**Background**
A university rehabilitation laboratory trains people who can stand and carry their own weight but walk weakly. It needs a lower limb exoskeleton: a two-legged wearable robot that adds effort at hips and knees. The first units go straight to therapists and trial wearers. The laboratory's overhead harness catches falls.

**Goals**
- Add up to 25 N m for a moment and 10 N m continuously at each hip and knee, at up to 400 degrees a second.
- Allow walking and sitting: hip from 20 degrees back to 90 forward, knee from straight to 90, ankle from 10 degrees toe-down to 15 toe-up. Each leg turns 4 degrees in and out.
- Lift the toes in swing with at least 4 N m when the foot is level.
- Fit thighs of 440 to 490 mm and shanks of 350 to 400 mm, joint to joint, and each wearer's girth.
- Run a 30 minute session without a cable to the wall.

**Constraints**
- Wearer up to 100 kg; each leg bears 1,000 N on its sole. Links and stops bear the full moments of walking, 36 N m at the hip and 28 N m at the knee.
- At most 19 kg.
- At most 600 mm wide when standing straight, for the gate of the treadmill.
- At most 60 V DC on the wearer.
- A hand-held stop cuts all drives even if one contact sticks. The legs must then neither lock nor drop freely.
- Dry indoor use at room temperature.
- Two robots a year, with parts and outside work under 25,000 euros each.
- The maker is a small robotics workshop with sheet metal, machining, welding, 3D printing and an electronics bench. Local firms supply castings, mouldings, springs, gears, cut sheet, surface treatment and circuit boards.

# The design

**What a step does to the robot**

The links run outside the wearer's legs, and the middle of each sole lies 72 mm inboard of its link. So 1,000 N on a sole that the leg passes up to the back also bends it sideways with 1,000 N x 72 mm = 72 N m. This case sizes bearings and links. The walking moments of 36 and 28 N m act in the plane of the stride. The drives give only part of these; the wearer gives the rest.

**Design decisions**

1. **Drives inside the joints.** A packaged servo of this torque is about 50 mm thick. Beside a 24 mm link, on a 5 mm flange, it reaches 240 + 12 + 5 + 50 = 307 mm from the middle, or 614 mm across both legs: too wide. Motors on the back with belts would need the knee's belt reset at every change of thigh length. So I buy frameless motors and gears and build them into the body that turns between the cheeks of each joint. With its lid, that body is 92 mm across and 31 mm thick, in a 32 mm gap.

2. **A low reduction that can be pushed back.** A 12-tooth sun, three 42-tooth planets and a 96-tooth ring fit inside the stator and give 1 + 96/12 = 9:1. The motor gives 0.3 N m/A, so 10 A makes 27 N m and 4 A makes 10.8 N m before gear losses. A reduction near 100:1 would allow a smaller motor but resist the wearer after a stop. At 9:1 the joint can be driven backwards, and the drivers short the windings to damp it.

3. **Weight bypasses the teeth.** Two thin 6808 bearings, 24 mm apart between centres, hold each turning body. The worst one carries 72,000/24 + 1,000/2 = 3.5 kN, against a static rating of 4.2 kN. The inner one has 0.2 mm of end play, so the cheeks can't pinch the pair.

4. **A spring at the ankle.** Two more drives would cost money and put mass at the end of the leg, where the hip has least to spare. A tension spring on a 72 mm lever lifts the toe. With the foot level it is stretched 27 mm at 2.8 N/mm, and 76 N on a 70 mm arm gives 5.3 N m.

5. **Length set by holes.** A clamped telescope could slip under body weight. A 9.9 mm blade between two 7 mm plates, with M6 holes every 18 mm, can't. Thigh and shank each lengthen by 72 mm. Fully let out, the thigh blade stands free across its holes and cable slot, with 23.8 mm of width left: 72,000/(23.8 x 9.9²/6) = 185 MPa. It is therefore 7075-T6, which yields at about 500 MPa. The plates of the forks carry little. The thigh fork's tongue has a cable slot too and may see the same 185 MPa. As 6061 yields at about 250 MPa, it would leave the least margin in the links, so this fork is 7075-T6 like the blade. The shank fork's tongue has no cable slot and sees 72,000/(31.8 x 9.9²/6) = 139 MPa, so that fork is 6061.

6. **A hinge at the back for turning the leg.** An upright pin behind each hip allows 5 degrees each way, between flat stop faces. A short link at 45 degrees joins it to a bracket on the back plate. Spare holes bring each leg in by 19 mm.

7. **Hard stops on metal.** A bridge between the cheeks ends extension and a steel bar across them ends flexion. At the hip, 36 N m on the bar with a lever of about 45 mm is 800 N.

8. **A sole that bends where the foot does.** The forefoot is one 4.76 mm plate of 7075, 92 mm wide and unpierced. 1,000 N at its tip, 123 mm ahead of the midfoot plate, puts 123,000/(92 x 4.76²/6) = 354 MPa on it; a 3.42 mm plate would see 686 MPa and stay bent. A push-off of an estimated 36 N m puts 36,000/(92 x 4.76²/6) = 104 MPa on it. A second 4.76 mm plate stiffens the midfoot and the tab that reaches out to the link.

9. **Cuffs and band rolled to the wearer.** They are cut from 4.76 mm strip and rolled to each girth, which needs no tool of its own. Clamps slide along the links to set the height. Cuffs and band are open in front over their whole inside width, 126 and 398 mm as drawn, so that the wearer comes out forwards. With gaps of 27 and 24 mm, the foot would have to go through the cuffs or each come off by its screw, too slowly in an emergency. A 16 mm hook-and-loop strap closes each opening.

10. **48 V on the back.** A 13-cell pack charges to 54.6 V and holds 48 V x 3 Ah = 144 Wh. Over half an hour that allows 288 W. Four drives at 10 N m and a mean of 100 degrees a second deliver 70 W; the rest is for heat and electronics. The stop button has two contacts, one for a relay and one for the transistors in series with it.

11. **Leads that coil.** One 3.6 mm lead runs from the box to each hip, and another inside the thigh to the knee. Each coils about two turns in the hollow shaft of its joint, so that motion bends it gently. An encoder with its magnet ring on the shaft reads the joint's angle absolutely, so nothing is homed.

**Making two a year**

- *Milled 7075:* joint cases, rotating bodies, hip root, blades, thigh fork and ankle frame. Slots are open to a side cutter and inside corners are rounded.
- *Milled or turned 6061:* shank fork, guards, clamps, rings and foot bracket.
- *Turned:* joint shafts, adapters, rotor hubs, ankle shafts and spring pins.
- *Laser-cut:* back plate, sole plates and foam; strip for band and cuffs is then rolled.
- *Sintered PA12:* controller box and lid. A mould could never pay at two a year.
- *Bought:* motors, gears, bearings, drivers, battery, pendant, straps and screws. Springs are wound to order.

All four joints share one rotating body, lid, adapter and shaft, which saves programs and fixtures.

**Assembly and service**

1. Screw the controller box to the back plate; fit board, battery and lid.
2. Build the gears on their carrier and the rotor on its hub. Put both and the stator into the rotating body, plug in the driver on its lid, and close it.
3. Slide the body between the cheeks. Add adapter, joint shaft and lead, then rings, guard and stop bar.
4. Join hip, thigh, knee and shank fork, sliding on the cuff clamps on the way.
5. Build the ankle with the shank blade, spring and sole, bolt the blade into the shank fork, screw on the cuffs and thread their straps.
6. Screw the hip root to the back plate, hang each leg by its twist screw, and add the band and its strap. Lift the box's lid to plug in the legs' leads.
7. Zero the joint encoders, set the wearer's limits inside the stops, and try the stop button.

The battery comes out by a ribbon after two lid screws. A servo comes out once its stop bar, rings, lead, shaft and adapter are off.

**Check against the brief**

- *25 and 10 N m:* to be tested; met if the gears lose no more than 7 % and the motors, shut in without a fan, bear their rated 4 A. Their heat has to be worked out first.
- *400 degrees a second:* to be tested at full torque; the drives are rated for 720.
- *Motion:* met. Hip about -31 to +104 degrees, knee about -5 to +100, ankle -15 to +20, twist 5 each way.
- *Toe lift:* met by calculation, 5.3 N m with the foot level.
- *Leg lengths:* range met. Thigh 430 to 502 mm, shank 340 to 412 mm. In steps of 18 mm a joint can sit 9 mm off the wearer's; if that chafes in trials, the holes need a finer step.
- *Girth:* met for legs and trunk by rolling. The sizes drawn suit a very slim wearer. Not shown for the hips: their mounts stand 419 mm apart, or 399 mm at the twist hinges behind, and the spare holes only narrow that. The widest wearer must be measured, and the back plate's base widened if need be.
- *30 minutes:* to be tested.
- *1,000 N a leg:* to be tested. At the tip of the sole it puts 354 MPa on a plate that yields at about 500 MPa. The ankle bearings see 72,000/43 + 500 = 2.2 kN, about their static rating, which leaves no margin: they must be larger or further apart. The twist hinge, 89 mm from the load in plan, takes 89 N m on an 8 mm screw, and the 8 mm root pin behind it 103 N m; the bending of both is still to be worked out. Only a plumb leg passes this load to the back; in a stride the drives yield first.
- *36 and 28 N m:* to be tested on the stops, including impact.
- *19 kg:* met on estimate. The budget is 15.1 kg, but the pieces as drawn come to about 16.8 kg.
- *600 mm:* met, 542 mm over the ankle caps and about 560 mm with both legs turned out.
- *60 V:* 54.6 V at full charge; braking into a full pack is to be tested. If that can pass 60 V, the controller board needs a braking resistor, which the model lacks.
- *Stop:* two separate contacts meet it; the damping is to be tested.
- *Dry indoor use:* met by anodised aluminium, plated or blackened steel and plastics; nothing needs a seal.
- *25,000 euros:* not costed; parts and outside work must be priced before release. Sprung ankles, shared joint parts, rolled strip and the printed box serve it.

Weak spots, all still open, of which the last bars any use:

- A level leg asks an estimated 25.3 N m of the hip even at its shortest. That is more than the drive's 25 N m, so holding a leg level always needs the wearer's help.
- The forefoot is (4.76/3.42)³ = 2.7 times as stiff as the 3.42 mm plate that would do for push-off alone, so whether a weak walker can push off over it must be tried.
- The soles stand 336 mm apart between middles, a wide stance, or 298 mm with the spare holes. If weak walkers sway on it in trials, the soles must move inboard, and the 72 N m grows.
- Six cuffs, the band and the shoes have eleven straps to open, so getting out in an emergency must be timed.
- When a knee drive bends the leg, the shank cuff's strap pulls on the shin: 25 N m can put up to 25,000/97.5 = 256 N on it, over a width of only 16 mm. The strap must lie on a broad foam pad, and be tried from low torque up.
- The robot can't stand without its wearer. It needs a stand that holds the back plate, or it may topple onto someone while it is put on. This need is missed: the stand's grip, height and foot have to be worked out, so that it doesn't tip under the robot's weight and leaves the wearer's way in from the front free.

The model that follows has no stand. No wearer may use the robot until there is one.

design.py (build123d, millimetres) builds the pieces and their assembly, and ends with product, the parts list, where each made piece names the folder of its shop programs. Its other words: bodies: what moves as one, the first standing still; joins: how the copies of a body hold; joints: a tree, each at 0 in the pose drawn; stops: copies that meet at the end of a range; couples: gears, screws, belts and cables; springs: their two ends; cables: drawn only; order: each copy with the way it comes from, and how far; show: about six seconds of the product at work; stands: false if it is held, hung or bolted down; in_place: wound, tied or threaded where it sits; carries: the load of its use; yearly: how many are made in a year; spec: the ratings, loads, sizes and flows of such a product; drives: what moves each axis; unit: two parts of one bought reducer or screw. Part 1 of 3:

FILE: design.py
"""Lower limb rehabilitation exoskeleton: driven hips and knees, sprung ankles, links that adjust in length.

A laboratory's assisting robot: its 9:1 servos add up to 25 N m to the effort of a wearer who bears his own weight, under the laboratory's overhead harness.
Leg pieces are drawn in side view: X backward, Y up the link, Z along the joint's axis.
Positions on the back are given upright: x backward, y to the wearer's right, z up, from the middle of the hip axis.
"""

import math

from build123d import *


# Skeleton and stride
HIP_HALF = 240
THIGH, SHANK, KNEE_BACK = 430, 340, 25
HIP_HEIGHT = 865.6
LEAN = 7
HIP_FLEX, KNEE_FLEX, TOE_UP = (-8.6, 29.8), (22.6, 13.2), 9  # left, right
HIP_RANGE, KNEE_RANGE, ANKLE_RANGE, TWIST = (-31, 104), (-5, 100), (-15, 20), 5

# Screws: all go in with medium threadlocker
PITCH = {2.5: 0.45, 3: 0.5, 4: 0.7, 5: 0.8, 6: 1}
CLEAR = {2.5: 2.9, 3: 3.4, 4: 4.5, 5: 5.5, 6: 6.6}
SPOT = {3: (6.2, 2), 4: (8.2, 2.5), 5: (10, 3), 6: (11, 4)}  # counterbores for ISO 7380 heads
SINK = 2.24  # ISO 10642 head, in diameters
WASHER = {4: (9, 4.3, 0.8), 6: (12, 6.4, 1.6)}  # ISO 7089
LEAD_IN = 0.5
GRIP, SLIP, PIN_GRIP = 0.01, 0.01, 0.02  # one ring of each bearing is tight and the other slides; dowels and bushes are pressed

# Links
LINK_W, LINK_T, TONGUE_T, FIT = 45, 24, 10, 0.1
TONGUE_HALF = TONGUE_T / 2 - FIT / 2
GRID, ROWS = 18, 6
TONGUE_L, TAB_END = 34.5, 83
THIGH_ROW, THIGH_FORK_END, SHANK_ROW = 161, 268, 126
SHANK_FORK_END = SHANK_ROW + ROWS * GRID - GRID / 2
SLOT_OVER, SLOT_R, BLADE_OVER = 14, 4.5, 8  # round end of the slot
WAY_D, WAY_W, LEAD_D = 7.8, 8, 3.6  # cable way in the thigh, which passes the lead with its plug turned lengthwise

# Hip and knee cases
CASE_W, CASE_GAP, CHEEK_R = 49, 32, 47.5
CASE_TOP, CASE_ROOF, CASE_BACK, KNEE_TAB = 53.5, 48.5, 27, 36
KNEE_FRONT, HIP_FRONT, HIP_TOP = 47.5, 63, 48.5
WINDOW = (-39.5, 40.5)
CASE_R, BLEND = 7.5, 4.2  # inside corners
BRIDGE = (LINK_W / 2 + CHEEK_R * math.sin(math.radians(-KNEE_RANGE[0]))) / math.cos(math.radians(KNEE_RANGE[0]))
CHEEK_CORNER = (CASE_BACK, math.sqrt(CHEEK_R**2 - CASE_BACK**2))
HIP_TILT, HIP_STOP_TURN, HIP_SLOT_END = 26, 30, -7
GUARD_THREAD, STOP_THREAD, LID_THREAD = 7, 8.5, 6.5
CASE_BORE, FLANGE_D, FLANGE_RECESS, RECESS_DEPTH = 44, 66, 66.4, 2
FLANGE_T, END_PLAY = 2.2, 0.2  # the flanges stand proud of the cheeks, so that the rings clamp them; the inner bearing has end play
CHANNEL_Z = CASE_GAP / 2 + 4.5  # cable channels in the cheeks
KNEE_CHANNELS, HIP_CHANNELS = [(8, 18.5, -11.5, BLEND), (8, 29, -24, BLEND)], [(-8, 8, -19, 6)]
INLET_X, INLET_D, INLET_BORE = -29, 9.8, 6.2  # way for the lead and its plug into the knee
GUARD_T, GUARD_R, GUARD_POCKET, GUARD_SCREWS, GUARD_SEAM = 8.5, 5, 5.5, (-43.5, 44.5), 0.5
GUARD_INLET, GUARD_INLET_D = -29, 10  # way for the lead and its plug into the hip
RING_D, RING_T, RING_PCD, RING_HUB, RING_EYE, RING_PIN = 75, 4.5, 54, 12, 5, 12
RING_POCKET = (35, 2.5)
STOP_T, STOP_TOP, STOP_SCREW, STOP_SPAN = 4.5, 51.5, 47, 40
STOP_REACH = KNEE_RANGE[1] + math.degrees(math.asin(LINK_W / 2 / (CHEEK_R + 0.5))) - 90

# Rotating body, which is also the servo's case
DRUM_D, DRUM_BORE, DRUM_HALF, DRUM_FACE_D, NECK = 92, 87.8, 15.5, 86, 47.5
FLOOR, LEDGE, LEDGE_D = 13, 10, 81
LID_D, LID_SEAT, LID_PILOT_END, LID_ROOM_D, LID_GAP, LID_EAR, LID_NOSE = 88, -6, -6.3, 80, 22, (16, -45), 54.5
RIM_SCREWS, RIM_SCREW_Z, RIM_SINK = (45, 135), -8.6, 5.9  # they hold the lid's far side
WIRE_POCKET, LEAD_POCKET = (16, 48), (6.4, 52)
# Servo parts: outer-rotor motor round a 9:1 planetary stage
STATOR_D, STATOR_BORE, STACK, WINDING, SLOTS = 81, 60, 12, 1.7, 36
ROTOR_D, ROTOR_BORE, POLES, ROTOR_DISC, ROTOR_SEAT = 87, 81.8, 42, (-5.8, -4.3), -3.8
DISC_D, DISC_WINDOWS, HUB_STEP_D, SUN_SHANK, SHANK_END, SHANK_GRIP = 85.35, (50, 20), 11.6, 6, -3, 0.03
MODULE, SUN_TEETH, RING_TEETH, GEAR_Z, GEAR_PLAY = 0.5, 12, 96, (0.5, 7.5), 0.2
RATIO = 1 + RING_TEETH / SUN_TEETH
PLANET_D, ORBIT_D = MODULE * (RING_TEETH - SUN_TEETH) / 2, MODULE * (RING_TEETH + SUN_TEETH) / 2
GEAR_D, GEAR_KEY, NEEDLE_CAGE, PLANET_PIN_L = 54, 3, (4, 7, 7), 15.8  # K 4 x 7 x 7, running on a DIN 5402 needle roller
CARRIER_D, CARRIER_PCD, POST_D, POST_PCD, POST_THREAD = 43, 28, 8, 34, 7
# 1000 N on the sole, 72 inboard, puts 3.5 kN on one main bearing, whose static rating is 4.2 kN
MAIN_BEARING, ROTOR_BEARING, SUN_BEARING = (40, 52, 7), (10, 15, 3), (4, 9, 4)  # 6808, 61700, 684
BEARING_Z, BEARING_SEAT, SHOULDER_D, SMALL_SHOULDER = DRUM_HALF - MAIN_BEARING[2], MAIN_BEARING[1] - GRIP, 49, 1.4
MAGNET, MAGNET_Z, ANGLE_RING, ANGLE_RING_Z = (5.95, 1.5), -5, (36, 29, 1.5), 8.9  # the magnets of the rotor's and the joint's encoder
DRIVER_D, DRIVER_Z, DRIVER_PCD = 78, -7.5, 66
BUS_PLUG, PHASE_PLUG, PLUG_DEPTH = (20, 2.2, 6.5), (9.8, 2.2, 6.5), 5  # latching side-entry plugs of 2 mm pitch: width, height, length
SHAFT_BORE, SHAFT_NOTCH, NOTCH_BUSH = 35, 12, (18.4, 21, 19.2)
COIL_R, COIL_TOP, LEAD_CLIP = 12.5, 21.8, (-3, -10.5, -12.4)  # the lead's coil in the joint shaft, and its clip on the driver

# Cuffs and trunk band are rolled from strip to each wearer's girth; their stick-on foam linings are left out
CLAMP_H, CLAMP_WALL, CLAMP_BACK, CLAMP_GROOVE, CLAMP_RELIEF, CLAMP_PINCH = 27, 5, 11, 1.5, 5, 15.5
STRIP_T, STRIP_R = 4.76, 3
STRIP_STRAP, STRIP_SLOT = (8, 16), (3, 17)  # straps across cuffs and band: the length of strip they turn round, and their width; their slots
CUFF_R, CUFF_H, CUFF_ARM, CUFF_FLAT, CUFF_PAD = 68, 23, 42, 20, 3.04
THIGH_CUFFS, SHANK_CUFF = (119, 303), 97.5

# Ankle
ANKLE_W, ANKLE_GAP, ANKLE_R, ANKLE_TAB = 54, 35, 38.5, 7.5
WEB, WEB_HALF, ANKLE_TOP, ANKLE_TOP_HALF, WEB_R = (36, 44), 28, 84.5, 19, 6
ANKLE_GRID, ANKLE_ROW = 22, 65
CAP_T, CAP_PCD = 4, 61
ANKLE_BEARING, ANKLE_SHAFT_D, ANKLE_SEAT = (15, 28, 7), 18, 18  # 6902
ANKLE_SHAFT_BORE, CHEEK_POCKET, CHEEK_BOSS, HUB_POCKET, BLADE_HOLES = 11, (36, 69, 7), 10, (61, 9, -22), (18, 13)  # lightening
CAP_POCKET, BRACKET_POCKET = (32, 51, 2.5), (38, 17, 15.5)  # lightening
COIL_ROOM, COIL_ROOM_AT = (25, 20.6), (9, 19)  # relief for the coils inside the lever's fork
HUB_R, HUB_BOSS, HORN_R, FOOT_TAB, FOOT_GAP = 35, (26, 17), 42, 64, TONGUE_L + 1
LEVER, LEVER_R, LUG_SLOT, LUG_DEPTH, PIN_D = 72, 13, 8, 17, 12
SUPPORT_Y, SUPPORT_H, SUPPORT_WALL, SUPPORT_REACH, SUPPORT_LUG_R, SUPPORT_SLOT = 99, 28, 5.5, 48, 11.5, -34
SPRING_D, WIRE_D, COILS, SPRING_FREE = 20, 2.2, 15, 83
FLANGE_L, FLANGE_W, FLANGE_Y, FLANGE_HOLES = 75, 35, (-84, -75), (60, 18)

# Sole, seen from above: x backward, y toward the other foot
SOLE_W, SOLE_MID, TOE, HEEL = 92, 72, -176, 82
MIDFOOT, MIDFOOT_INSET, SOLE_R = (-53, FLANGE_L / 2), 8, 4
SOLE_WINDOW, TAB_WINDOW = (-18, 22, 50), (-20, 20, -11, 22, 5)  # lightening, under the midfoot plate
STRAP_W, STRAP_T, STRAP_SLOT = 20, 1.2, (22, 4)
TOE_STRAP, HEEL_STRAP = (-80, SOLE_W + STRAP_T), (52, 63)  # place and span of the two shoe straps
MIDFOOT_T, SOLE_PLATE_T, TREAD_T, PAD_T, TREAD_HOLE = 4.76, 4.76, 10, 5, 10

# Back
BACK_X, BACK_T, BACK_W, BASE_W = 108, 9.53, 260, 320
BACK_Z, BASE_TOP, BACK_R = (-33, 416), 56, 40
SLOT_W, SLOT_L, SLOT_PITCH, SLOT_Z, HOLE_ROW = 30, 300, 60, 236, 90
BAND_HALF, BAND_R, BAND_H, BAND_Z, BAND_ROOT, BAND_SCREWS = 138, 66, 22, 224, 105, (112, 124)
ROOT_T, ROOT_H, ROOT_IN, ROOT_HOLES, ROOT_STEP, ROOT_TONGUE = 10.5, 56, 105, (114, 152), 19, 26
KNUCKLE_R, NOSE_HALF, HINGE_X, HINGE_L, HINGE_ANGLE, HINGE_H, LINK_SHOULDER = 8, 7, 80, 31, 45, 46, 12
MOUNT_D, MOUNT_T, MOUNT_H, MOUNT_GAP, MOUNT_PCD, MOUNT_BLOCK = 108, 6, 54, 22, 85, 65
TWIST_GAP, NOSE_RELIEF = 8.3, 2.5  # the nose's two stop faces lie flat on the fork's floor at the ends of the twist
HINGE_PIN, ROOT_PIN_L, TWIST_BOLT, TWIST_SPOT = 8, 45, (13, 5.5, 40, 11), (13.5, 3)  # ISO 7379 8 x 40: head, its height, shoulder, M6 thread
TWIST_BUSH = (10, 9.5, 15, 1)  # outside, length, flange and its thickness
TWIST_TONGUE, TWIST_STEP = MOUNT_GAP - FIT - 2 * TWIST_BUSH[3], MOUNT_H / 2 - TWIST_SPOT[1] - TWIST_BOLT[2]
HINGE_Y = HIP_HALF - CASE_W / 2 - KNUCKLE_R
ROOT_PIN = (HINGE_X + HINGE_L * math.cos(math.radians(HINGE_ANGLE)), HINGE_Y - HINGE_L * math.sin(math.radians(HINGE_ANGLE)))

# Controller box, seen from behind: X to the wearer's right, Y up
BOX_L, BOX_H, BOX_D, BOX_WALL, BOX_R, BOX_AT = 250, 78, 44.5, 2.5, 5, (20, 8)
BOX_FLOOR, BOX_BOSS, BOX_HOLES, BOX_THREAD = 8.5, 118, (200, 36), 6
TIP_RELIEF = (8, 1.2)  # over the tips of the root screws
OUTLET_D, OUTLET_SLIT, OUTLET_Y, OUTLET_Z, PENDANT_OUTLET = 7, 4.2, 29, 37, 91
BATTERY, BATTERY_AT, BATTERY_PLAY, BATTERY_PAD, PAD_PITCH = (130, 67, 35.3), (-46.5, -2.5), 0.5, (25, 30, 3), 60
RIBBON_W, RIBBON_T, RIBBON_LAP, RIBBON_TAB = 20, 0.3, 20, 45
BOARD, BOARD_T, BOARD_AT, BOARD_Z = (96, 69), 1.6, 72, 8
BOARD_HOLES, BOARD_NOTCH = [(-43.5, 30), (-43.5, -30), (32, -30), (32, 30)], (9, 11)
LEG_PLUGS, BATTERY_PLUG, PANEL_PLUG, PENDANT_PLUG = [(8, 25), (28, 19)], (-16, 26), (15, -29), (-24, -29)
POWER_SWITCH, PANEL_SOCKETS = (102, -14), [(82, -18), (62, -18)]  # charger, CAN
PENDANT, PENDANT_AT, CRADLE = (100, 30, 34), (15, 22), (2, 0.4, 10, 4)  # its cradle: wall, play, height of sides and ends

UP, DOWN, BACKWARD, FORWARD = (0, 0, 1), (0, 0, -1), (1, 0, 0), (-1, 0, 0)
ON_BASE = (Align.CENTER, Align.CENTER, Align.MIN)


def polar(r, angle):
    return r * math.cos(math.radians(angle)), r * math.sin(math.radians(angle))


def circle_of(pcd, count, start=0):
    return [polar(pcd / 2, start + 360 * k / count) for k in range(count)]


def square_of(y, grid=GRID):
    return [(i * grid / 2, y + j * grid / 2) for i in (-1, 1) for j in (-1, 1)]


def rows_from(y, way):
    return [(i * GRID / 2, y + way * k * GRID) for k in range(ROWS) for i in (-1, 1)]


def at(points, z):
    return [(x, y, z) for x, y in points]


def tangent(point, r, side):
    """Where a line from the point touches the circle r round the origin."""
    return polar(r, math.degrees(math.atan2(point[1], point[0]) + side * math.acos(r / math.hypot(*point))))


def span(x0, x1, y0, y1, r=0, mode=Mode.ADD):
    with Locations(((x0 + x1) / 2, (y0 + y1) / 2)):
        if r:
            RectangleRounded(abs(x1 - x0), abs(y1 - y0), r, mode=mode)
        else:
            Rectangle(abs(x1 - x0), abs(y1 - y0), mode=mode)


def outline(*points, mode=Mode.ADD):
    area = sum(a[0] * b[1] - a[1] * b[0] for a, b in zip(points, points[1:] + points[:1]))
    Polygon(*(points if area > 0 else points[::-1]), align=None, mode=mode)


def near(sketch, *points):
    return [sketch.vertices().sort_by_distance((*p, 0))[0] for p in points]


def blend(sketch, r=BLEND):
    """Rounds the outline's inside corners."""
    face = sketch.face()
    fillet([v for v in face.vertices() if sum(face.is_inside(v.center() + Vector(polar(0.1, a))) for a in range(5, 360, 10)) > 19], r)


def disc(d, z0, z1, points=((0, 0),), mode=Mode.ADD):
    with Locations(*at(points, min(z0, z1))):
        Cylinder(d / 2, abs(z1 - z0), align=ON_BASE, mode=mode)


def hole(points, way, d, depth):
    with Locations(*[Plane(p, z_dir=way) for p in points]):
        Cylinder(d / 2, depth, align=ON_BASE, mode=Mode.SUBTRACT)


def countersink(points, way, d, top):
    with Locations(*[Plane(p, z_dir=way) for p in points]):
        Cone(top / 2, d / 2, (top - d) / 2, align=ON_BASE, mode=Mode.SUBTRACT)


def counterbore(points, way, d, depth):
    hole(points, way, CLEAR[d], depth)
    hole(points, way, *SPOT[d])


def blind_thread(points, way, d, depth):
    hole(points, way, d, depth)
    hole(points, way, round(d - PITCH[d], 2), depth + 2 * PITCH[d])


def seat(z, way, d, depth):
    """A bore on the axis, with its lead-in."""
    hole([(0, 0, z)], way, d, depth)
    countersink([(0, 0, z)], way, d, d + 2 * LEAD_IN)


def half_section(*points):
    with BuildSketch(Plane.XZ) as section:
        outline(*points)
    return section.sketch


# ---------------------------------------------------------------- back and hip root

BASE_HOLES = [(s * (y - k * ROOT_STEP), z) for s in (-1, 1) for y in ROOT_HOLES for k in (0, 1) for z in (-ROOT_STEP, ROOT_STEP)]
RIB_HOLES = [(i * SLOT_PITCH, SLOT_Z + j * HOLE_ROW) for i in (-1, 0, 1) for j in (-1, 0, 1)]
BAND_HOLES = [(s * y, BAND_Z) for s in (-1, 1) for y in BAND_SCREWS]
BOX_SCREWS = [(i * BOX_HOLES[0] / 2, j * BOX_HOLES[1] / 2) for i in (-1, 1) for j in (-1, 1)]
BOX_THREADS = [(BOX_AT[0] + x, BOX_AT[1] + y, BACK_T) for x, y in BOX_SCREWS]


def make_back_plate():
    """The inner hole of each pair in the base takes the root bracket for a narrower wearer."""
    with BuildPart() as plate:
        with BuildSketch() as blank:
            span(-BACK_W / 2, BACK_W / 2, *BACK_Z)
            fillet(blank.vertices().group_by(Axis.Y)[-1], BACK_R)
            span(-BASE_W / 2, BASE_W / 2, BACK_Z[0], BASE_TOP, 2)
            fillet(near(blank, (-BACK_W / 2, BASE_TOP), (BACK_W / 2, BASE_TOP)), 3)
            with Locations((0, SLOT_Z)), GridLocations(SLOT_PITCH, 1, 4, 1):
                SlotOverall(SLOT_L, SLOT_W, rotation=90, mode=Mode.SUBTRACT)
        extrude(amount=BACK_T)
        hole(at(BASE_HOLES, 0), UP, 6, BACK_T)
        hole(at(RIB_HOLES, 0), UP, CLEAR[6], BACK_T)
        hole(at(BAND_HOLES, 0), UP, 5, BACK_T)
        blind_thread(BOX_THREADS, DOWN, 4, BOX_THREAD)
    return plate.part


def round_tips(strip):
    fillet([e for e in strip.edges().filter_by(GeomType.LINE) if abs(e.length - STRIP_T) < 0.001], STRIP_R)


def strip_slots(tip):
    """For the strap that joins the tips of cuff or band."""
    with BuildSketch(Plane.XZ) as slots, Locations((tip + STRIP_STRAP[0] + STRAP_T / 2, 0)):
        RectangleRounded(*STRIP_SLOT, 1)
    return slots.sketch


def make_band():
    """Half of the trunk band. Its root lies on the back plate's outer rib, and it ends at the wearer's side."""
    with BuildPart() as band:
        with BuildSketch():
            with Locations((-BAND_R, 0)):
                SlotCenterToCenter(2 * BAND_HALF, 2 * BAND_R, rotation=90)
                SlotCenterToCenter(2 * BAND_HALF, 2 * (BAND_R - STRIP_T), rotation=90, mode=Mode.SUBTRACT)
            span(-3 * BAND_R, 1, -2 * BAND_HALF, BAND_ROOT, mode=Mode.SUBTRACT)
            span(-3 * BAND_R, -BAND_R, 0, 2 * BAND_HALF, mode=Mode.SUBTRACT)
        extrude(amount=BAND_H / 2, both=True)
        round_tips(band)
        extrude(strip_slots(-BAND_R), amount=2 * BAND_HALF, both=True, mode=Mode.SUBTRACT)
        hole([(0, y, 0) for y in BAND_SCREWS], FORWARD, CLEAR[5], STRIP_T)
    return band.part


def nose(angle, gap=KNUCKLE_R, swing=0):
    """A knuckle whose end faces the floor of its fork, at gap from the pin. If it swings, each half of the end slopes back by that angle."""
    Circle(KNUCKLE_R)
    inner, outer = [(gap / math.cos(math.radians(swing)) - y * math.tan(math.radians(swing)), y) for y in (NOSE_RELIEF, NOSE_HALF)]
    half = [tangent(outer, KNUCKLE_R, 1), outer, *[inner] * bool(swing)]
    with Locations(Rot(0, 0, angle)):
        outline(*half, *[(x, -y) for x, y in half[::-1]])


def make_root_bracket():
    """Drawn round its pin."""
    back, inner, outer = BACK_X - ROOT_PIN[0], ROOT_IN - ROOT_PIN[1], BASE_W / 2 - ROOT_PIN[1]
    with BuildPart() as bracket:
        with BuildSketch():
            span(back - ROOT_T, back, inner, outer)
        extrude(amount=ROOT_H / 2, both=True)
        with BuildSketch() as plan:
            span(back - ROOT_T, back, outer, 0)
            nose(180 - HINGE_ANGLE)
            blend(plan)
        extrude(amount=ROOT_TONGUE / 2, both=True)
        seat(ROOT_TONGUE / 2, DOWN, HINGE_PIN - PIN_GRIP, ROOT_TONGUE)
        hole([(back, y - ROOT_PIN[1], z) for y in ROOT_HOLES for z in (-ROOT_STEP, ROOT_STEP)], FORWARD, CLEAR[6], ROOT_T)
    return bracket.part


def make_hip_link():
    """Tongue at the origin for the hip mount, fork at the far end for the root bracket, whose nose bears on the fork's floor."""
    with BuildPart() as link:
        with BuildSketch():
            with Locations((HINGE_L, 0)):
                Circle(KNUCKLE_R)
            span(LINK_SHOULDER, HINGE_L, -KNUCKLE_R, KNUCKLE_R)
        extrude(amount=HINGE_H / 2, both=True)
        with BuildSketch() as plan:
            span(0, HINGE_L / 2, -KNUCKLE_R, KNUCKLE_R)
            nose(180 + HINGE_ANGLE, TWIST_GAP, TWIST)
            blend(plan, CASE_R)
        extrude(amount=TWIST_TONGUE / 2, both=True)
        with BuildSketch():
            span(HINGE_L - KNUCKLE_R, 2 * HINGE_L, -HINGE_L, HINGE_L)
        extrude(amount=ROOT_TONGUE / 2 + FIT / 2, both=True, mode=Mode.SUBTRACT)
        hole([(0, 0, HINGE_H / 2)], DOWN, TWIST_BUSH[0], HINGE_H)
        hole([(HINGE_L, 0, HINGE_H / 2)], DOWN, HINGE_PIN - PIN_GRIP, HINGE_H)
    return link.part


def make_hip_mount():
    """The plate on the hip's inner cheek, with the fork of the twist hinge."""
    with BuildPart() as mount:
        with BuildSketch() as plate:
            Circle(MOUNT_D / 2)
            span(0, MOUNT_BLOCK, -MOUNT_H / 2, MOUNT_H / 2)
            fillet([v for v in plate.vertices() if 0 < v.X < MOUNT_D / 2 and abs(v.Y) > 1], 20)
        extrude(amount=MOUNT_T)
        with BuildSketch(Plane.XZ):
            span(MOUNT_BLOCK, HINGE_X, 0, 2 * KNUCKLE_R)
            with Locations((HINGE_X, KNUCKLE_R)):
                Circle(KNUCKLE_R)
        extrude(amount=MOUNT_H / 2, both=True)
        with BuildSketch(Plane.XZ):
            span(HINGE_X - TWIST_GAP, 2 * HINGE_X, -1, 3 * KNUCKLE_R)
        extrude(amount=MOUNT_GAP / 2, both=True, mode=Mode.SUBTRACT)
        hole([(0, 0, 0)], UP, RING_D + 0.2, MOUNT_T)
        counterbore(at(circle_of(MOUNT_PCD, 6), MOUNT_T), DOWN, 4, MOUNT_T)
        for d, depth in ((TWIST_SPOT[0], TWIST_SPOT[1] + FIT), (HINGE_PIN, MOUNT_H / 2 - TWIST_STEP), (6, MOUNT_H)):
            hole([(HINGE_X, MOUNT_H / 2, KNUCKLE_R)], (0, -1, 0), d, depth)
    return mount.part


# ---------------------------------------------------------------- hip and knee cases

TAB_HOLES = square_of(-TAB_END + GRID)
KNEE_TAB_HOLES = [(x - KNEE_BACK, y) for x, y in square_of(CASE_TOP + KNEE_TAB - GRID)]
HIP_STOP = Rot(0, 0, HIP_STOP_TURN)
STOP_HOLES, STOP_SPOT = [(CASE_BACK + STOP_T, STOP_SCREW, s * STOP_SPAN / 2) for s in (-1, 1)], 7.5


def slot_section(x, y0, y1, half, r, turn=Rot(0, 0, 0)):
    with BuildSketch(Plane(turn * Plane.YZ.offset(x).location)) as section:
        span(y0, y1, -half, half, r)
    return section.sketch


def case_insides(front, phase, channels, stop):
    """What hip and knee cases share: window, cable channels, bores, and the threads for rings, guard and stop bar."""
    extrude(slot_section(-front, *WINDOW, CASE_GAP / 2, CASE_R), amount=2 * front, mode=Mode.SUBTRACT)
    for y0, y1, end, r in channels:
        extrude(slot_section(-front, y0, y1, CHANNEL_Z, r), amount=front + end, mode=Mode.SUBTRACT)
    for s in (-1, 1):
        hole([(0, 0, s * CASE_W / 2)], (0, 0, -s), FLANGE_RECESS, RECESS_DEPTH)
        seat(s * (CASE_W / 2 - RECESS_DEPTH), (0, 0, -s), CASE_BORE, CASE_W / 2)
    hole(at(circle_of(RING_PCD, 6, phase), CASE_W / 2), DOWN, 5, CASE_W)
    blind_thread([(-front, y, 0) for y in GUARD_SCREWS], BACKWARD, 3, GUARD_THREAD)
    way = (stop * Pos(FORWARD)).position
    blind_thread([(stop * Pos(CASE_BACK, STOP_SCREW, s * STOP_SPAN / 2)).position for s in (-1, 1)], way, 4, STOP_THREAD)


def lap_holes(points):
    """Counterbored in the near tab, tapped in the far one."""
    counterbore(at(points, LINK_T / 2), DOWN, 6, LINK_T / 2)
    hole(at(points, 0), DOWN, 6, LINK_T / 2)


def make_knee_case():
    with BuildPart() as case:
        with BuildSketch() as cheek:
            Circle(CHEEK_R)
            span(0, 2 * CHEEK_R, -2 * CHEEK_R, 2 * CHEEK_R, mode=Mode.INTERSECT)
            outline((0, -CHEEK_R), (0, 0), (CASE_BACK, 0), (CASE_BACK, CASE_TOP), (-KNEE_FRONT, CASE_TOP), (-KNEE_FRONT, -CHEEK_R))
            blend(cheek)
        extrude(amount=CASE_W / 2, both=True)
        with BuildSketch(Plane.XY.offset(TONGUE_T / 2), Plane.XY.offset(-LINK_T / 2)):
            span(-KNEE_FRONT, LINK_W - KNEE_FRONT, CASE_TOP, CASE_TOP + KNEE_TAB)
        extrude(amount=(LINK_T - TONGUE_T) / 2)
        extrude(slot_section(-BRIDGE, -2 * CHEEK_R, CASE_ROOF, CASE_GAP / 2, CASE_R), amount=2 * CHEEK_R, mode=Mode.SUBTRACT)
        case_insides(KNEE_FRONT, 0, KNEE_CHANNELS, Rot(0, 0, 0))
        lap_holes(KNEE_TAB_HOLES)
        hole([(INLET_X, CASE_TOP, 0)], (0, -1, 0), INLET_D, CASE_TOP - WINDOW[1])
    return case.part


def make_hip_case():
    corner, foot, ridge = [tuple((HIP_STOP * Pos(*p)).position)[:2] for p in ((CASE_BACK, CASE_TOP), (CASE_BACK, 0), (0, CASE_TOP))]
    valley = (ridge[0] + (HIP_TOP - ridge[1]) / math.tan(math.radians(HIP_STOP_TURN)), HIP_TOP)
    with BuildPart() as case:
        with BuildSketch() as cheek:
            Circle(CHEEK_R)
            outline((0, -CHEEK_R), (0, 0), foot, corner, valley, (-HIP_FRONT, HIP_TOP), (-HIP_FRONT, -CHEEK_R))
            fillet(near(cheek, valley), CASE_R)
            blend(cheek)
        extrude(amount=CASE_W / 2, both=True)
        extrude(slot_section(-BRIDGE, -2 * CHEEK_R, 0, CASE_GAP / 2, CASE_R), amount=2 * CHEEK_R, mode=Mode.SUBTRACT)
        extrude(slot_section(HIP_SLOT_END, 0, CASE_ROOF, CASE_GAP / 2, CASE_R, HIP_STOP), amount=2 * CHEEK_R, mode=Mode.SUBTRACT)
        case_insides(HIP_FRONT, HIP_TILT, HIP_CHANNELS, HIP_STOP)
        for s in (-1, 1):
            hole(at(circle_of(MOUNT_PCD, 6, HIP_TILT), s * CASE_W / 2), (0, 0, -s), 4, CASE_W / 2)
    return case.part


def guard(top, inlet=False):
    """Lies on the case's front: X across the case, Y up, Z outward. The hip's has the lead's inlet, the knee's a seam across its middle."""
    with BuildPart() as cover:
        with BuildSketch():
            span(-CASE_W / 2, CASE_W / 2, -CHEEK_R, top, GUARD_R)
        extrude(amount=GUARD_T)
        with BuildSketch():
            span(-CHANNEL_Z, CHANNEL_Z, WINDOW[0] + 3, WINDOW[1] - 2, 6)
        extrude(amount=GUARD_POCKET, mode=Mode.SUBTRACT)
        counterbore([(0, y, GUARD_T) for y in GUARD_SCREWS], DOWN, 3, GUARD_T)
        if inlet:
            hole([(0, GUARD_INLET, 0)], UP, GUARD_INLET_D, GUARD_T)
        else:
            with BuildSketch(Plane.YZ), Locations(((top - CHEEK_R) / 2, GUARD_T)):
                RegularPolygon(GUARD_SEAM, 4)
            extrude(amount=CASE_W / 2, both=True, mode=Mode.SUBTRACT)
    return cover.part


def make_knee_guard():
    return guard(CASE_TOP)


def make_hip_guard():
    return guard(HIP_TOP, inlet=True)


def make_stop_bar():
    """Bridges the cheeks; the link meets the end of its lip. Drawn round the joint's axis."""
    tip = polar(CHEEK_R + 0.5, STOP_REACH)
    heel = (CASE_BACK, tip[1] + tip[0] - CASE_BACK + 1.5)
    with BuildPart() as bar:
        with BuildSketch() as section:
            outline((CASE_BACK, STOP_TOP), heel, tip, (tip[0] + 3, tip[1]), (tip[0] + 3, tip[1] + 4.5), (CASE_BACK + STOP_T, heel[1] + 1.5), (CASE_BACK + STOP_T, STOP_TOP))
            blend(section, CASE_R)
        extrude(amount=CASE_W / 2, both=True)
        hole(STOP_HOLES, FORWARD, CLEAR[4], STOP_T)
        hole(STOP_HOLES, BACKWARD, STOP_SPOT, STOP_T)
    return bar.part


def ring(centre=0, pin=False):
    with BuildPart() as plate:
        disc(RING_D, 0, RING_T)
        chamfer(plate.edges().group_by(Axis.Z)[-1], LEAD_IN)
        hole([(0, 0, 0)], UP, *RING_POCKET)
        counterbore(at(circle_of(RING_PCD, 6), RING_T), DOWN, 5, RING_T)
        if centre:
            hole([(0, 0, 0)], UP, centre, RING_T)
        if pin:
            hole([(RING_PIN, 0, 0)], UP, 4, RING_T)
    return plate.part


def make_knee_outer_ring():
    return ring(RING_HUB)


def make_knee_inner_ring():
    return ring()


def make_hip_outer_ring():
    return ring(RING_HUB, pin=True)


def make_hip_inner_ring():
    return ring(RING_EYE, pin=True)


PLUG_R, FLANGE_Z = CASE_BORE / 2 - 0.02, CASE_W / 2 - RECESS_DEPTH
FLANGE_TOP, SHAFT_SHOULDER = FLANGE_Z + FLANGE_T, DRUM_HALF + END_PLAY
PILOT_R, PILOT_Z, STUB_R, ADAPTER_SPOT = SUN_BEARING[1] / 2 - 0.02, DRUM_HALF - 2.5, RING_HUB / 2 - 0.1, (8, 4.5)
JOURNAL_R, NOTCH_Z = (MAIN_BEARING[0] - SLIP) / 2, CASE_GAP / 2 + 0.5
RING_SEAT = (ANGLE_RING[0] + 0.05, ANGLE_RING_Z + ANGLE_RING[2] - BEARING_Z)


def flange_profile(r, shoulder):
    """From a pilot or journal of radius r over the plug for the cheek's bore to the rim of the flange."""
    return [(r, shoulder), (PLUG_R - LEAD_IN, shoulder), (PLUG_R, shoulder + LEAD_IN), (PLUG_R, FLANGE_Z), (FLANGE_D / 2, FLANGE_Z), (FLANGE_D / 2, FLANGE_TOP)]


def make_adapter():
    """Holds the planet carrier to the outer cheek; its stub shows in the ring's centre."""
    top = FLANGE_TOP + RING_T
    with BuildPart() as adapter:
        revolve(half_section((0, PILOT_Z), (PILOT_R - LEAD_IN, PILOT_Z), (PILOT_R, PILOT_Z + LEAD_IN), *flange_profile(PILOT_R, DRUM_HALF),
                             (STUB_R, FLANGE_TOP), (STUB_R, top - LEAD_IN), (STUB_R - LEAD_IN, top), (0, top)), Axis.Z)
        hole(at(circle_of(RING_PCD, 6), FLANGE_TOP), DOWN, CLEAR[5], FLANGE_T)
        hole(at(CARRIER_HOLES, FLANGE_TOP), DOWN, CLEAR[4], FLANGE_TOP - DRUM_HALF)
        hole(at(CARRIER_HOLES, FLANGE_TOP), DOWN, *ADAPTER_SPOT)
    return adapter.part


def make_joint_shaft():
    """Hollow journal in the inner cheek, a sliding fit. It carries the joint encoder's magnet ring; the lead coils in its bore and leaves by the notch."""
    with BuildPart() as shaft:
        revolve(half_section((SHAFT_BORE / 2, BEARING_Z), (JOURNAL_R - LEAD_IN, BEARING_Z), (JOURNAL_R, BEARING_Z + LEAD_IN), *flange_profile(JOURNAL_R, SHAFT_SHOULDER),
                             (SHAFT_BORE / 2, FLANGE_TOP)), Axis.Z)
        hole([(0, 0, BEARING_Z)], UP, *RING_SEAT)
        hole(at(circle_of(RING_PCD, 6, 30), FLANGE_TOP), DOWN, CLEAR[5], FLANGE_T)
        with BuildSketch(Plane.XY.offset(NOTCH_Z)):
            span(0, FLANGE_D, -SHAFT_NOTCH / 2, SHAFT_NOTCH / 2)
        extrude(amount=CASE_W / 2, mode=Mode.SUBTRACT)
    return shaft.part


def make_notch_bush():
    """Grips the lead where it leaves the joint shaft."""
    inner, outer, height = NOTCH_BUSH
    with BuildPart() as bush:
        with BuildSketch(Plane.XY.offset(NOTCH_Z)):
            span(inner, outer, -SHAFT_NOTCH / 2 - FIT, SHAFT_NOTCH / 2 + FIT)
        extrude(amount=FLANGE_TOP - NOTCH_Z)
        hole([(inner, 0, height)], BACKWARD, LEAD_D, outer - inner)
    return bush.part


# ---------------------------------------------------------------- rotating body and servo

EAR_HOLES = [(s * LID_EAR[0], LID_EAR[1]) for s in (-1, 1)]
DRIVER_HOLES = [polar(DRIVER_PCD / 2, a) for a in (30, 130, 230)]
GEAR_KEYS = circle_of(GEAR_D, 3, 90)
GEAR_SEAT, LID_LIP, LID_PILOT_D = GEAR_Z[1] + STACK - LEDGE, 0.8 - BEARING_Z, LID_D - 0.04
CAP_TOP, CARRIER_FLOOR = GEAR_Z[0] - GEAR_PLAY, GEAR_Z[1] + GEAR_PLAY
PLANETS, POSTS, CARRIER_HOLES = circle_of(ORBIT_D, 3), circle_of(POST_PCD, 3, 60), circle_of(CARRIER_PCD, 6, 30)


def rim_holes(d):
    """Where each rim screw crosses the diameter d, and its way in."""
    return [([(*polar(d / 2, a), RIM_SCREW_Z)], (*polar(-1, a), 0)) for a in RIM_SCREWS]


def make_rotating_body():
    """Carries stator and ring gear inside and the next link between its tabs. +Z is outboard."""
    with BuildPart() as body:
        with BuildSketch() as plan:
            Circle(DRUM_D / 2)
            span(-LINK_W / 2, LINK_W / 2, -TAB_END, 0)
            blend(plan)
        extrude(amount=LINK_T / 2, both=True)
        with BuildSketch(Plane.XY.offset(LINK_T / 2)) as face:
            Circle(DRUM_FACE_D / 2)
            span(-WIRE_POCKET[0] / 2 - 2, WIRE_POCKET[0] / 2 + 2, -WIRE_POCKET[1] - 2, 0, 4)
            blend(face)
        extrude(amount=DRUM_HALF - LINK_T / 2)
        with BuildSketch():
            span(-LINK_W, LINK_W, -TAB_END - 1, -NECK)
        extrude(amount=TONGUE_T / 2, both=True, mode=Mode.SUBTRACT)
        seat(-LINK_T / 2, UP, LID_D, LINK_T / 2 + LID_SEAT)
        disc(DRUM_BORE, LID_SEAT, LEDGE, mode=Mode.SUBTRACT)
        disc(LEDGE_D, LEDGE, FLOOR, mode=Mode.SUBTRACT)
        for (w, reach), top in ((WIRE_POCKET, FLOOR), (LEAD_POCKET, 1 - TONGUE_T / 2)):
            with BuildSketch(Plane.XY.offset(top)):
                span(-w / 2, w / 2, -reach, -LEDGE_D / 2 + 6, 3)
            extrude(amount=-2 * DRUM_HALF, mode=Mode.SUBTRACT)
        disc(STATOR_BORE + 2, LEDGE, FLOOR)
        disc(STATOR_BORE - 0.05, LEDGE - STACK, LEDGE)
        hole([(0, 0, LEDGE - STACK)], UP, SHOULDER_D, LINK_T)
        hole([(0, 0, LEDGE - STACK)], UP, GEAR_D, GEAR_SEAT)
        hole(at(GEAR_KEYS, LEDGE - STACK), UP, GEAR_KEY + 0.2, GEAR_SEAT)
        seat(DRUM_HALF, DOWN, BEARING_SEAT, MAIN_BEARING[2])
        blind_thread(at(EAR_HOLES, -LINK_T / 2), UP, 3, LID_THREAD)
        for points, inward in rim_holes(DRUM_D):
            hole(points, inward, CLEAR[2.5], DRUM_D - LID_D)
            countersink(points, inward, CLEAR[2.5], RIM_SINK)
        lap_holes(TAB_HOLES)
    return body.part


def make_body_lid():
    """Closes the rotating body, and carries the inner bearing and the driver. Its pilot takes the bearing's load; two screws hold its ears and two its far rim."""
    with BuildPart() as lid:
        with BuildSketch(Plane.XY.offset(-DRUM_HALF)) as face:
            Circle(DRUM_FACE_D / 2)
            span(-LID_EAR[0] - 4.5, LID_EAR[0] + 4.5, LID_EAR[1] - 4.5, 0, 4.5)
            span(-LEAD_POCKET[0] / 2 - 2, LEAD_POCKET[0] / 2 + 2, -LID_NOSE, 0, 2.4)
            blend(face, 2.5)
        extrude(amount=DRUM_HALF - LINK_T / 2)
        disc(LID_PILOT_D, -LINK_T / 2, LID_PILOT_END)
        chamfer(lid.edges().group_by(Axis.Z)[-1], LEAD_IN)
        with BuildSketch(Plane.XY.offset(-LINK_T / 2)):
            span(-LID_GAP / 2, LID_GAP / 2, -LID_D, 0)
        extrude(amount=LINK_T, mode=Mode.SUBTRACT)
        disc(LID_ROOM_D, -FLOOR, 0, mode=Mode.SUBTRACT)
        disc(MAIN_BEARING[1] + 4, -FLOOR, LID_LIP)
        hole([(0, 0, LID_LIP)], DOWN, SHOULDER_D, DRUM_HALF)
        seat(-DRUM_HALF, UP, BEARING_SEAT, MAIN_BEARING[2])
        hole(at(EAR_HOLES + DRIVER_HOLES, -DRUM_HALF), UP, CLEAR[3], DRUM_HALF - LINK_T / 2)
        countersink(at(EAR_HOLES + DRIVER_HOLES, -DRUM_HALF), UP, CLEAR[3], 3 * SINK)
        for points, inward in rim_holes(LID_D):
            hole(points, inward, 2.5, LID_D - LID_ROOM_D)
    return lid.part


def make_stator():
    with BuildPart() as stator:
        disc(STATOR_BORE + 4, LEDGE - STACK, LEDGE)
        with BuildSketch(Plane.XY.offset(LEDGE - STACK)):
            Circle(STATOR_D / 2)
            Circle(STATOR_D / 2 - 1.3, mode=Mode.SUBTRACT)
        extrude(amount=STACK)
        with BuildSketch(Plane.XY.offset(LEDGE - STACK - WINDING)), PolarLocations(0, SLOTS):
            span(STATOR_BORE / 2 + 1.6, STATOR_D / 2 - 1, -2.4, 2.4)
        extrude(amount=STACK + 2 * WINDING)
        hole([(0, 0, LEDGE)], DOWN, STATOR_BORE, STACK)
    return stator.part


def make_rotor():
    """The frameless motor's magnet ring, recessed for the hub's rim."""
    with BuildPart() as rotor:
        disc(ROTOR_D, ROTOR_DISC[0], LEDGE - 0.5)
        disc(ROTOR_BORE + 2.6, ROTOR_DISC[0], LEDGE, mode=Mode.SUBTRACT)
        disc(DISC_D + 0.05, *ROTOR_DISC, mode=Mode.SUBTRACT)
        with BuildSketch(Plane.XY.offset(LEDGE - STACK)), PolarLocations(0, POLES):
            span(ROTOR_BORE / 2, ROTOR_BORE / 2 + 1.5, -2.5, 2.5)
        extrude(amount=STACK - 0.5)
    return rotor.part


HUB_JOURNAL_R = (ROTOR_BEARING[0] + GRIP / 2) / 2  # the sun's shank swells it further, so its bearing has the wide clearance MC6
HUB_PROFILE = [(HUB_JOURNAL_R - 0.3, CAP_TOP), (HUB_JOURNAL_R, CAP_TOP - 0.3), (HUB_JOURNAL_R, ROTOR_SEAT), (HUB_STEP_D / 2, ROTOR_SEAT), (HUB_STEP_D / 2, ROTOR_DISC[1]),
               (DISC_D / 2, ROTOR_DISC[1]), (DISC_D / 2, ROTOR_DISC[0])]


def make_rotor_hub():
    """Aluminium, so that it leaves the field of the encoder's magnet alone. Its bore takes the sun's shank from one end and the magnet from the other."""
    with BuildPart() as hub:
        revolve(half_section((0, CAP_TOP), *HUB_PROFILE, (0, ROTOR_DISC[0])), Axis.Z)
        hole([(0, 0, CAP_TOP)], DOWN, SUN_SHANK, CAP_TOP - ROTOR_DISC[0])
        hole(at(circle_of(DISC_WINDOWS[0], 6), ROTOR_DISC[1]), DOWN, DISC_WINDOWS[1], ROTOR_DISC[1] - ROTOR_DISC[0])
    return hub.part


def make_sun():
    """Its straight-knurled shank is pressed into the hub up to the ends of the teeth; 3 N m puts 70 MPa on the knurl's flanks."""
    with BuildPart() as sun:
        disc(SUN_SHANK + SHANK_GRIP, SHANK_END, CAP_TOP)
        disc(MODULE * SUN_TEETH - 0.2, CAP_TOP, GEAR_Z[1])
        disc(5.4, GEAR_Z[1], BEARING_Z)
        disc(SUN_BEARING[0] + GRIP / 2, BEARING_Z, BEARING_Z + SUN_BEARING[2])
    return sun.part


def make_planet():
    with BuildPart() as planet:
        disc(PLANET_D - 0.2, *GEAR_Z)
        disc(NEEDLE_CAGE[1], *GEAR_Z, mode=Mode.SUBTRACT)
    return planet.part


def make_ring_gear():
    with BuildPart() as gear:
        disc(GEAR_D - 0.04, GEAR_Z[0] - 1, GEAR_Z[1])
        disc(GEAR_KEY, GEAR_Z[0] - 1, GEAR_Z[1], GEAR_KEYS)
        disc(MODULE * RING_TEETH + 0.2, GEAR_Z[0] - 1, GEAR_Z[1], mode=Mode.SUBTRACT)
    return gear.part


def make_carrier():
    """Journal of the outer main bearing, with three posts for the cap between the planets."""
    with BuildPart() as carrier:
        disc(2 * JOURNAL_R, BEARING_Z, DRUM_HALF)
        chamfer(carrier.edges().group_by(Axis.Z)[-1], LEAD_IN)
        disc(CARRIER_D, CARRIER_FLOOR, BEARING_Z)
        disc(POST_D, CAP_TOP, CARRIER_FLOOR, POSTS)
        seat(DRUM_HALF, DOWN, SUN_BEARING[1] + SLIP, MAIN_BEARING[2])
        disc(SUN_BEARING[1] - SMALL_SHOULDER, CARRIER_FLOOR, BEARING_Z, mode=Mode.SUBTRACT)
        disc(NEEDLE_CAGE[0] - PIN_GRIP, CARRIER_FLOOR, DRUM_HALF, PLANETS, Mode.SUBTRACT)
        disc(4, CARRIER_FLOOR, DRUM_HALF, CARRIER_HOLES, Mode.SUBTRACT)
        blind_thread(at(POSTS, CAP_TOP), UP, 3, POST_THREAD)
    return carrier.part


def make_carrier_cap():
    """Goes on after the planets; their pins locate it, and it holds the rotor's bearing."""
    with BuildPart() as cap:
        disc(CARRIER_D, ROTOR_SEAT, CAP_TOP)
        seat(ROTOR_SEAT, UP, ROTOR_BEARING[1] + SLIP, ROTOR_BEARING[2])
        disc(ROTOR_BEARING[1] - SMALL_SHOULDER, ROTOR_SEAT, CAP_TOP, mode=Mode.SUBTRACT)
        disc(NEEDLE_CAGE[0], ROTOR_SEAT, CAP_TOP, PLANETS, Mode.SUBTRACT)
        disc(CLEAR[3], ROTOR_SEAT, CAP_TOP, POSTS, Mode.SUBTRACT)
        countersink(at(POSTS, ROTOR_SEAT), UP, CLEAR[3], 3 * SINK)
    return cap.part


# The floors of the driver's sockets: in the joint shaft's well, at the rim for the next joint, and for the motor. All three open toward -Y.
SOCKET_Z = DRIVER_Z - 0.2 - BUS_PLUG[1] / 2
WELL_SOCKET, RIM_SOCKET, PHASE_SOCKET = [Plane((x, y, SOCKET_Z), x_dir=BACKWARD, z_dir=(0, 1, 0)) for x, y in ((0, 6), (0, -31), (33.8, 2))]


def plug_section(size, grip=0):
    x, y = (size[0] + grip) / 2, (size[1] + grip) / 2
    outline((-x, -y), (x, -y), (x, y - 1), (x - 1, y), (-x, y))


def make_driver():
    """Round driver board: the rotor's encoder chip on one face; the joint's encoder chip, power stage, posts, keyed sockets and the lead's clip toward the lid."""
    back, (x, y, z) = Plane.XY.offset(DRIVER_Z), LEAD_CLIP
    with BuildPart() as driver:
        disc(DRIVER_D, DRIVER_Z, DRIVER_Z + 1)
        with BuildSketch(back.offset(1), back.offset(-0.9).shift_origin((0, sum(ANGLE_RING[:2]) / 4, DRIVER_Z - 0.9))):
            Rectangle(3, 3)
        extrude(amount=0.9)
        disc(5.5, -FLOOR, DRIVER_Z, DRIVER_HOLES)
        hole(at(DRIVER_HOLES, -FLOOR), UP, 3, FLOOR + DRIVER_Z)
        with BuildSketch(back), PolarLocations(DRIVER_PCD / 2, 6, 46, 80):
            Rectangle(6, 5)
        extrude(amount=-1.1)
        disc(6.3, DRIVER_Z - 5, DRIVER_Z, [polar(DRIVER_PCD / 2, a) for a in (160, 180, 200)])
        with BuildSketch(back), Locations((x, y)):
            Rectangle(3, LEAD_D + 1.6)
        extrude(amount=z - DRIVER_Z - LEAD_D / 2 - 0.8)
        hole([(x - 1.5, y, z)], BACKWARD, LEAD_D, 3)
        for floor, size in ((WELL_SOCKET, BUS_PLUG), (RIM_SOCKET, BUS_PLUG), (PHASE_SOCKET, PHASE_PLUG)):
            with BuildSketch(floor.offset(2)):
                Rectangle(size[0] + 1, size[1] + 0.6)
            extrude(amount=-PLUG_DEPTH - 2)
            with BuildSketch(floor):
                plug_section(size)
            extrude(amount=-PLUG_DEPTH, mode=Mode.SUBTRACT)
    return driver.part


def make_plug(size):
    with BuildPart() as plug:
        with BuildSketch():
            plug_section(size, grip=0.04)
        extrude(amount=-size[2])
    return plug.part


def bearing_ring(sizes, outer):
    bore, outside, width = sizes
    land = bore + 0.32 * (outside - bore)
    with BuildPart() as race:
        disc(outside if outer else land, 0, width)
        hole([(0, 0, 0)], UP, land + 0.1 if outer else bore, width)
    return race.part


def main_bearing_ring(outer):
    bore, outside, width = MAIN_BEARING
    with BuildPart() as race:
        add(bearing_ring(MAIN_BEARING, outer))
        if outer:
            disc(outside - 4, width / 3 - 0.05, 2 * width / 3 + 0.05, mode=Mode.SUBTRACT)
        else:
            disc(outside - 4.1, width / 3, 2 * width / 3)
            disc(bore, 0, width, mode=Mode.SUBTRACT)
    return race.part


# ---------------------------------------------------------------- links and cuffs

def tongue(way):
    """Goes between two tabs; its shoulder at Y = 0 stops on their ends."""
    half, tip = TONGUE_HALF, way * TONGUE_L
    with BuildSketch(Plane.YZ) as section:
        outline((0, -half), (tip - way * LEAD_IN, -half), (tip, LEAD_IN - half), (tip, half - LEAD_IN), (tip - way * LEAD_IN, half), (0, half))
    return section.sketch


def cable_slot(y0, y1):
    with BuildSketch() as slot, Locations((0, (y0 + y1) / 2)):
        SlotOverall(abs(y1 - y0), WAY_W, rotation=90)
    return slot.sketch

def fork_link(first_row, end, wired):
    with BuildPart() as link:
        with BuildSketch():
            span(-LINK_W / 2, LINK_W / 2, TAB_END - end, 0)
        extrude(amount=LINK_T / 2, both=True)
        extrude(tongue(1), amount=LINK_W / 2, both=True)
        extrude(slot_section(0, -end, TAB_END - first_row + SLOT_OVER, TONGUE_T / 2, SLOT_R), amount=LINK_W, both=True, mode=Mode.SUBTRACT)
        hole(at(square_of(GRID), TONGUE_T), DOWN, CLEAR[6], LINK_T)
        hole(at(rows_from(TAB_END - first_row, -1), LINK_T / 2), DOWN, CLEAR[6], LINK_T / 2)
        hole(at(rows_from(TAB_END - first_row, -1), 0), DOWN, 6, LINK_T / 2)
        if wired:
            extrude(cable_slot(0.5, 2 * TONGUE_L), amount=TONGUE_T, both=True, mode=Mode.SUBTRACT)
            hole([(0, WAY_W, 0)], (0, -1, 0), WAY_D, first_row - TAB_END)
    return link.part


def make_thigh_fork():
    return fork_link(THIGH_ROW, THIGH_FORK_END, True)


def make_shank_fork():
    return fork_link(SHANK_ROW, SHANK_FORK_END, False)


def blade(length):
    with BuildSketch() as plan:
        span(-LINK_W / 2, LINK_W / 2, 0, length)
        fillet(plan.vertices().group_by(Axis.Y)[-1], 4)
    return plan.sketch


THIGH_BODY = THIGH - CASE_TOP - KNEE_TAB - THIGH_FORK_END
THIGH_TOP_ROW = THIGH_BODY + THIGH_FORK_END - THIGH_ROW


def make_thigh_blade():
    """Y = 0 is the shoulder that meets the knee case's tabs."""
    with BuildPart() as link:
        with BuildSketch():
            span(-LINK_W / 2, LINK_W / 2, 0, THIGH_BODY)
        extrude(amount=LINK_T / 2, both=True)
        extrude(blade(THIGH_TOP_ROW + BLADE_OVER), amount=TONGUE_HALF, both=True)
        extrude(tongue(-1), amount=LINK_W / 2, both=True)
        hole(at(square_of(-GRID) + rows_from(THIGH_TOP_ROW, -1), TONGUE_T), DOWN, CLEAR[6], LINK_T)
        for y0, y1 in ((-0.5, -2 * TONGUE_L), (THIGH_BODY + 0.5, THIGH)):
            extrude(cable_slot(y0, y1), amount=TONGUE_T, both=True, mode=Mode.SUBTRACT)
        hole([(0, -WAY_W, 0)], (0, 1, 0), WAY_D, THIGH_BODY + 2 * WAY_W)
    return link.part


def make_shank_blade():
    """Drawn from the ankle's axis."""
    with BuildPart() as link:
        with BuildSketch():
            outline((-LINK_W / 2, SHANK - SHANK_FORK_END), (-LINK_W / 2, ANKLE_TOP), (-ANKLE_TOP_HALF + 2, WEB[1]), (ANKLE_TOP_HALF - 2, WEB[1]),
                    (LINK_W / 2, ANKLE_TOP), (LINK_W / 2, SHANK - SHANK_FORK_END))
        extrude(amount=LINK_T / 2, both=True)
        with Locations((0, ANKLE_TOP)):
            add(extrude(blade(SHANK - SHANK_ROW + BLADE_OVER - ANKLE_TOP), amount=TONGUE_HALF, both=True, mode=Mode.PRIVATE))
        hole(at(rows_from(SHANK - SHANK_ROW, -1), TONGUE_T), DOWN, CLEAR[6], LINK_T)
        hole(at(square_of(ANKLE_ROW, ANKLE_GRID) + square_of(SUPPORT_Y), LINK_T / 2), DOWN, CLEAR[5], LINK_T)
        for y, d in zip((ANKLE_ROW, SUPPORT_Y), BLADE_HOLES):
            hole([(0, y, LINK_T / 2)], DOWN, d, LINK_T)
    return link.part


CLAMP_FACE = LINK_T / 2 + CLAMP_BACK - CLAMP_GROOVE
CLAMP_CORNERS = [(i * (LINK_W / 2 + FIT - 1.5), j * (LINK_T / 2 + FIT - 1.5)) for i in (-1, 1) for j in (-1, 1)]


def make_cuff_clamp():
    """Slides along the link (its Z) and is locked by a screw in each edge and a set screw in its face; the cuff lies in the groove on +Y."""
    x, y = LINK_W / 2 + FIT, LINK_T / 2 + FIT
    with BuildPart() as clamp:
        with BuildSketch():
            span(-LINK_W / 2 - CLAMP_WALL, LINK_W / 2 + CLAMP_WALL, -LINK_T / 2 - CLAMP_WALL, LINK_T / 2 + CLAMP_BACK, 1)
            span(-x, x, -y, y, mode=Mode.SUBTRACT)
            with Locations(*CLAMP_CORNERS):
                Circle(CLAMP_RELIEF / 2, mode=Mode.SUBTRACT)  # corner reliefs
        extrude(amount=CLAMP_H / 2, both=True)
        with BuildSketch():
            span(-LINK_W, LINK_W, CLAMP_FACE, LINK_W)
        extrude(amount=CUFF_H / 2 + 0.2, both=True, mode=Mode.SUBTRACT)
        hole([(-LINK_W, 0, 0)], BACKWARD, 4, 2 * LINK_W)
        hole([(CLAMP_PINCH, 0, 0)], (0, -1, 0), 5, LINK_T)
        hole([(0, CLAMP_FACE, 0)], (0, -1, 0), 5, CLAMP_BACK)
    return clamp.part


def make_cuff():
    """A hoop of strip, open in front; Y = 0 is the flat that lies in the clamp. The hole in the far side lets a driver reach the screw."""
    far = 2 * CUFF_R
    with BuildPart() as cuff:
        with BuildSketch():
            with Locations((0, CUFF_R)):
                SlotCenterToCenter(CUFF_FLAT, far)
                SlotCenterToCenter(CUFF_FLAT, far - 2 * STRIP_T, mode=Mode.SUBTRACT)
            span(-far, 0, -1, far + 1, mode=Mode.SUBTRACT)
            span(-CUFF_ARM, CUFF_FLAT / 2, 0, STRIP_T)
            span(-CUFF_ARM, CUFF_FLAT / 2, far - STRIP_T, far)
        extrude(amount=CUFF_H / 2, both=True)
        round_tips(cuff)
        extrude(strip_slots(-CUFF_ARM), amount=2 * far, both=True, mode=Mode.SUBTRACT)
        hole([(0, 0, 0)], (0, 1, 0), CLEAR[5], far)
    return cuff.part


def make_cuff_pad():
    """Clamps the cuff's flat from inside, and bridges its screw hole."""
    with BuildPart() as pad:
        with BuildSketch():
            RectangleRounded(CUFF_FLAT, CUFF_H, 1.5)
            Circle(CLEAR[5] / 2, mode=Mode.SUBTRACT)
        extrude(amount=CUFF_PAD)
    return pad.part


# ---------------------------------------------------------------- ankle and foot

def ring_pocket(z, inner, outer, depth, bosses=(), floor=None):
    """A pocket round the axis. It spares the bosses, which stand at its rim, and what lies below Y = floor."""
    with BuildSketch(Plane.XY.offset(z)) as ring_area:
        Circle(outer / 2)
        if bosses:
            with Locations(*bosses):
                Circle(CHEEK_BOSS / 2, mode=Mode.SUBTRACT)
        if floor:
            span(-outer, outer, -outer, floor, mode=Mode.SUBTRACT)
        if bosses or floor:
            fillet([v for v in ring_area.vertices() if abs(v.Y) > 1], BLEND)
        Circle(inner / 2, mode=Mode.SUBTRACT)
    extrude(ring_area.sketch, amount=-math.copysign(depth, z), mode=Mode.SUBTRACT)


def make_ankle_frame():
    corner = (WEB_HALF, WEB[1])
    tx, ty = tangent(corner, ANKLE_R, -1)
    with BuildPart() as frame:
        with BuildSketch():
            Circle(ANKLE_R)
            outline((tx, ty), corner, (-WEB_HALF, WEB[1]), (-tx, ty))
        extrude(amount=ANKLE_W / 2, both=True)
        with BuildSketch(Plane.XY.offset(LINK_T / 2 + FIT / 2), Plane.XY.offset(-LINK_T / 2 - ANKLE_TAB)):
            outline(corner, (ANKLE_TOP_HALF, ANKLE_TOP), (-ANKLE_TOP_HALF, ANKLE_TOP), (-WEB_HALF, WEB[1]))
        extrude(amount=ANKLE_TAB - FIT / 2)
        extrude(slot_section(0, -2 * ANKLE_R, WEB[0], ANKLE_GAP / 2, WEB_R), amount=2 * ANKLE_R, both=True, mode=Mode.SUBTRACT)
        for s in (-1, 1):
            seat(s * ANKLE_W / 2, (0, 0, -s), ANKLE_BEARING[1], ANKLE_W / 2)
            ring_pocket(s * ANKLE_W / 2, *CHEEK_POCKET, bosses=circle_of(CAP_PCD, 4))
        hole(at(circle_of(CAP_PCD, 4), ANKLE_W / 2), DOWN, 4, ANKLE_W)
        counterbore(at(square_of(ANKLE_ROW, ANKLE_GRID), LINK_T / 2 + ANKLE_TAB), DOWN, 5, LINK_T / 2)
        hole(at(square_of(ANKLE_ROW, ANKLE_GRID), 0), DOWN, 5, ANKLE_W / 2)
    return frame.part


CAP_SPIGOT, CAP_SPIGOT_D, CAP_RECESS = ANKLE_W / 2 - ANKLE_SEAT - ANKLE_BEARING[2] - END_PLAY / 2, ANKLE_BEARING[1] - 0.1, 24
ANKLE_BODY_R, ANKLE_JOURNAL_R = ANKLE_SHAFT_D / 2 + 0.02, (ANKLE_BEARING[0] + GRIP) / 2
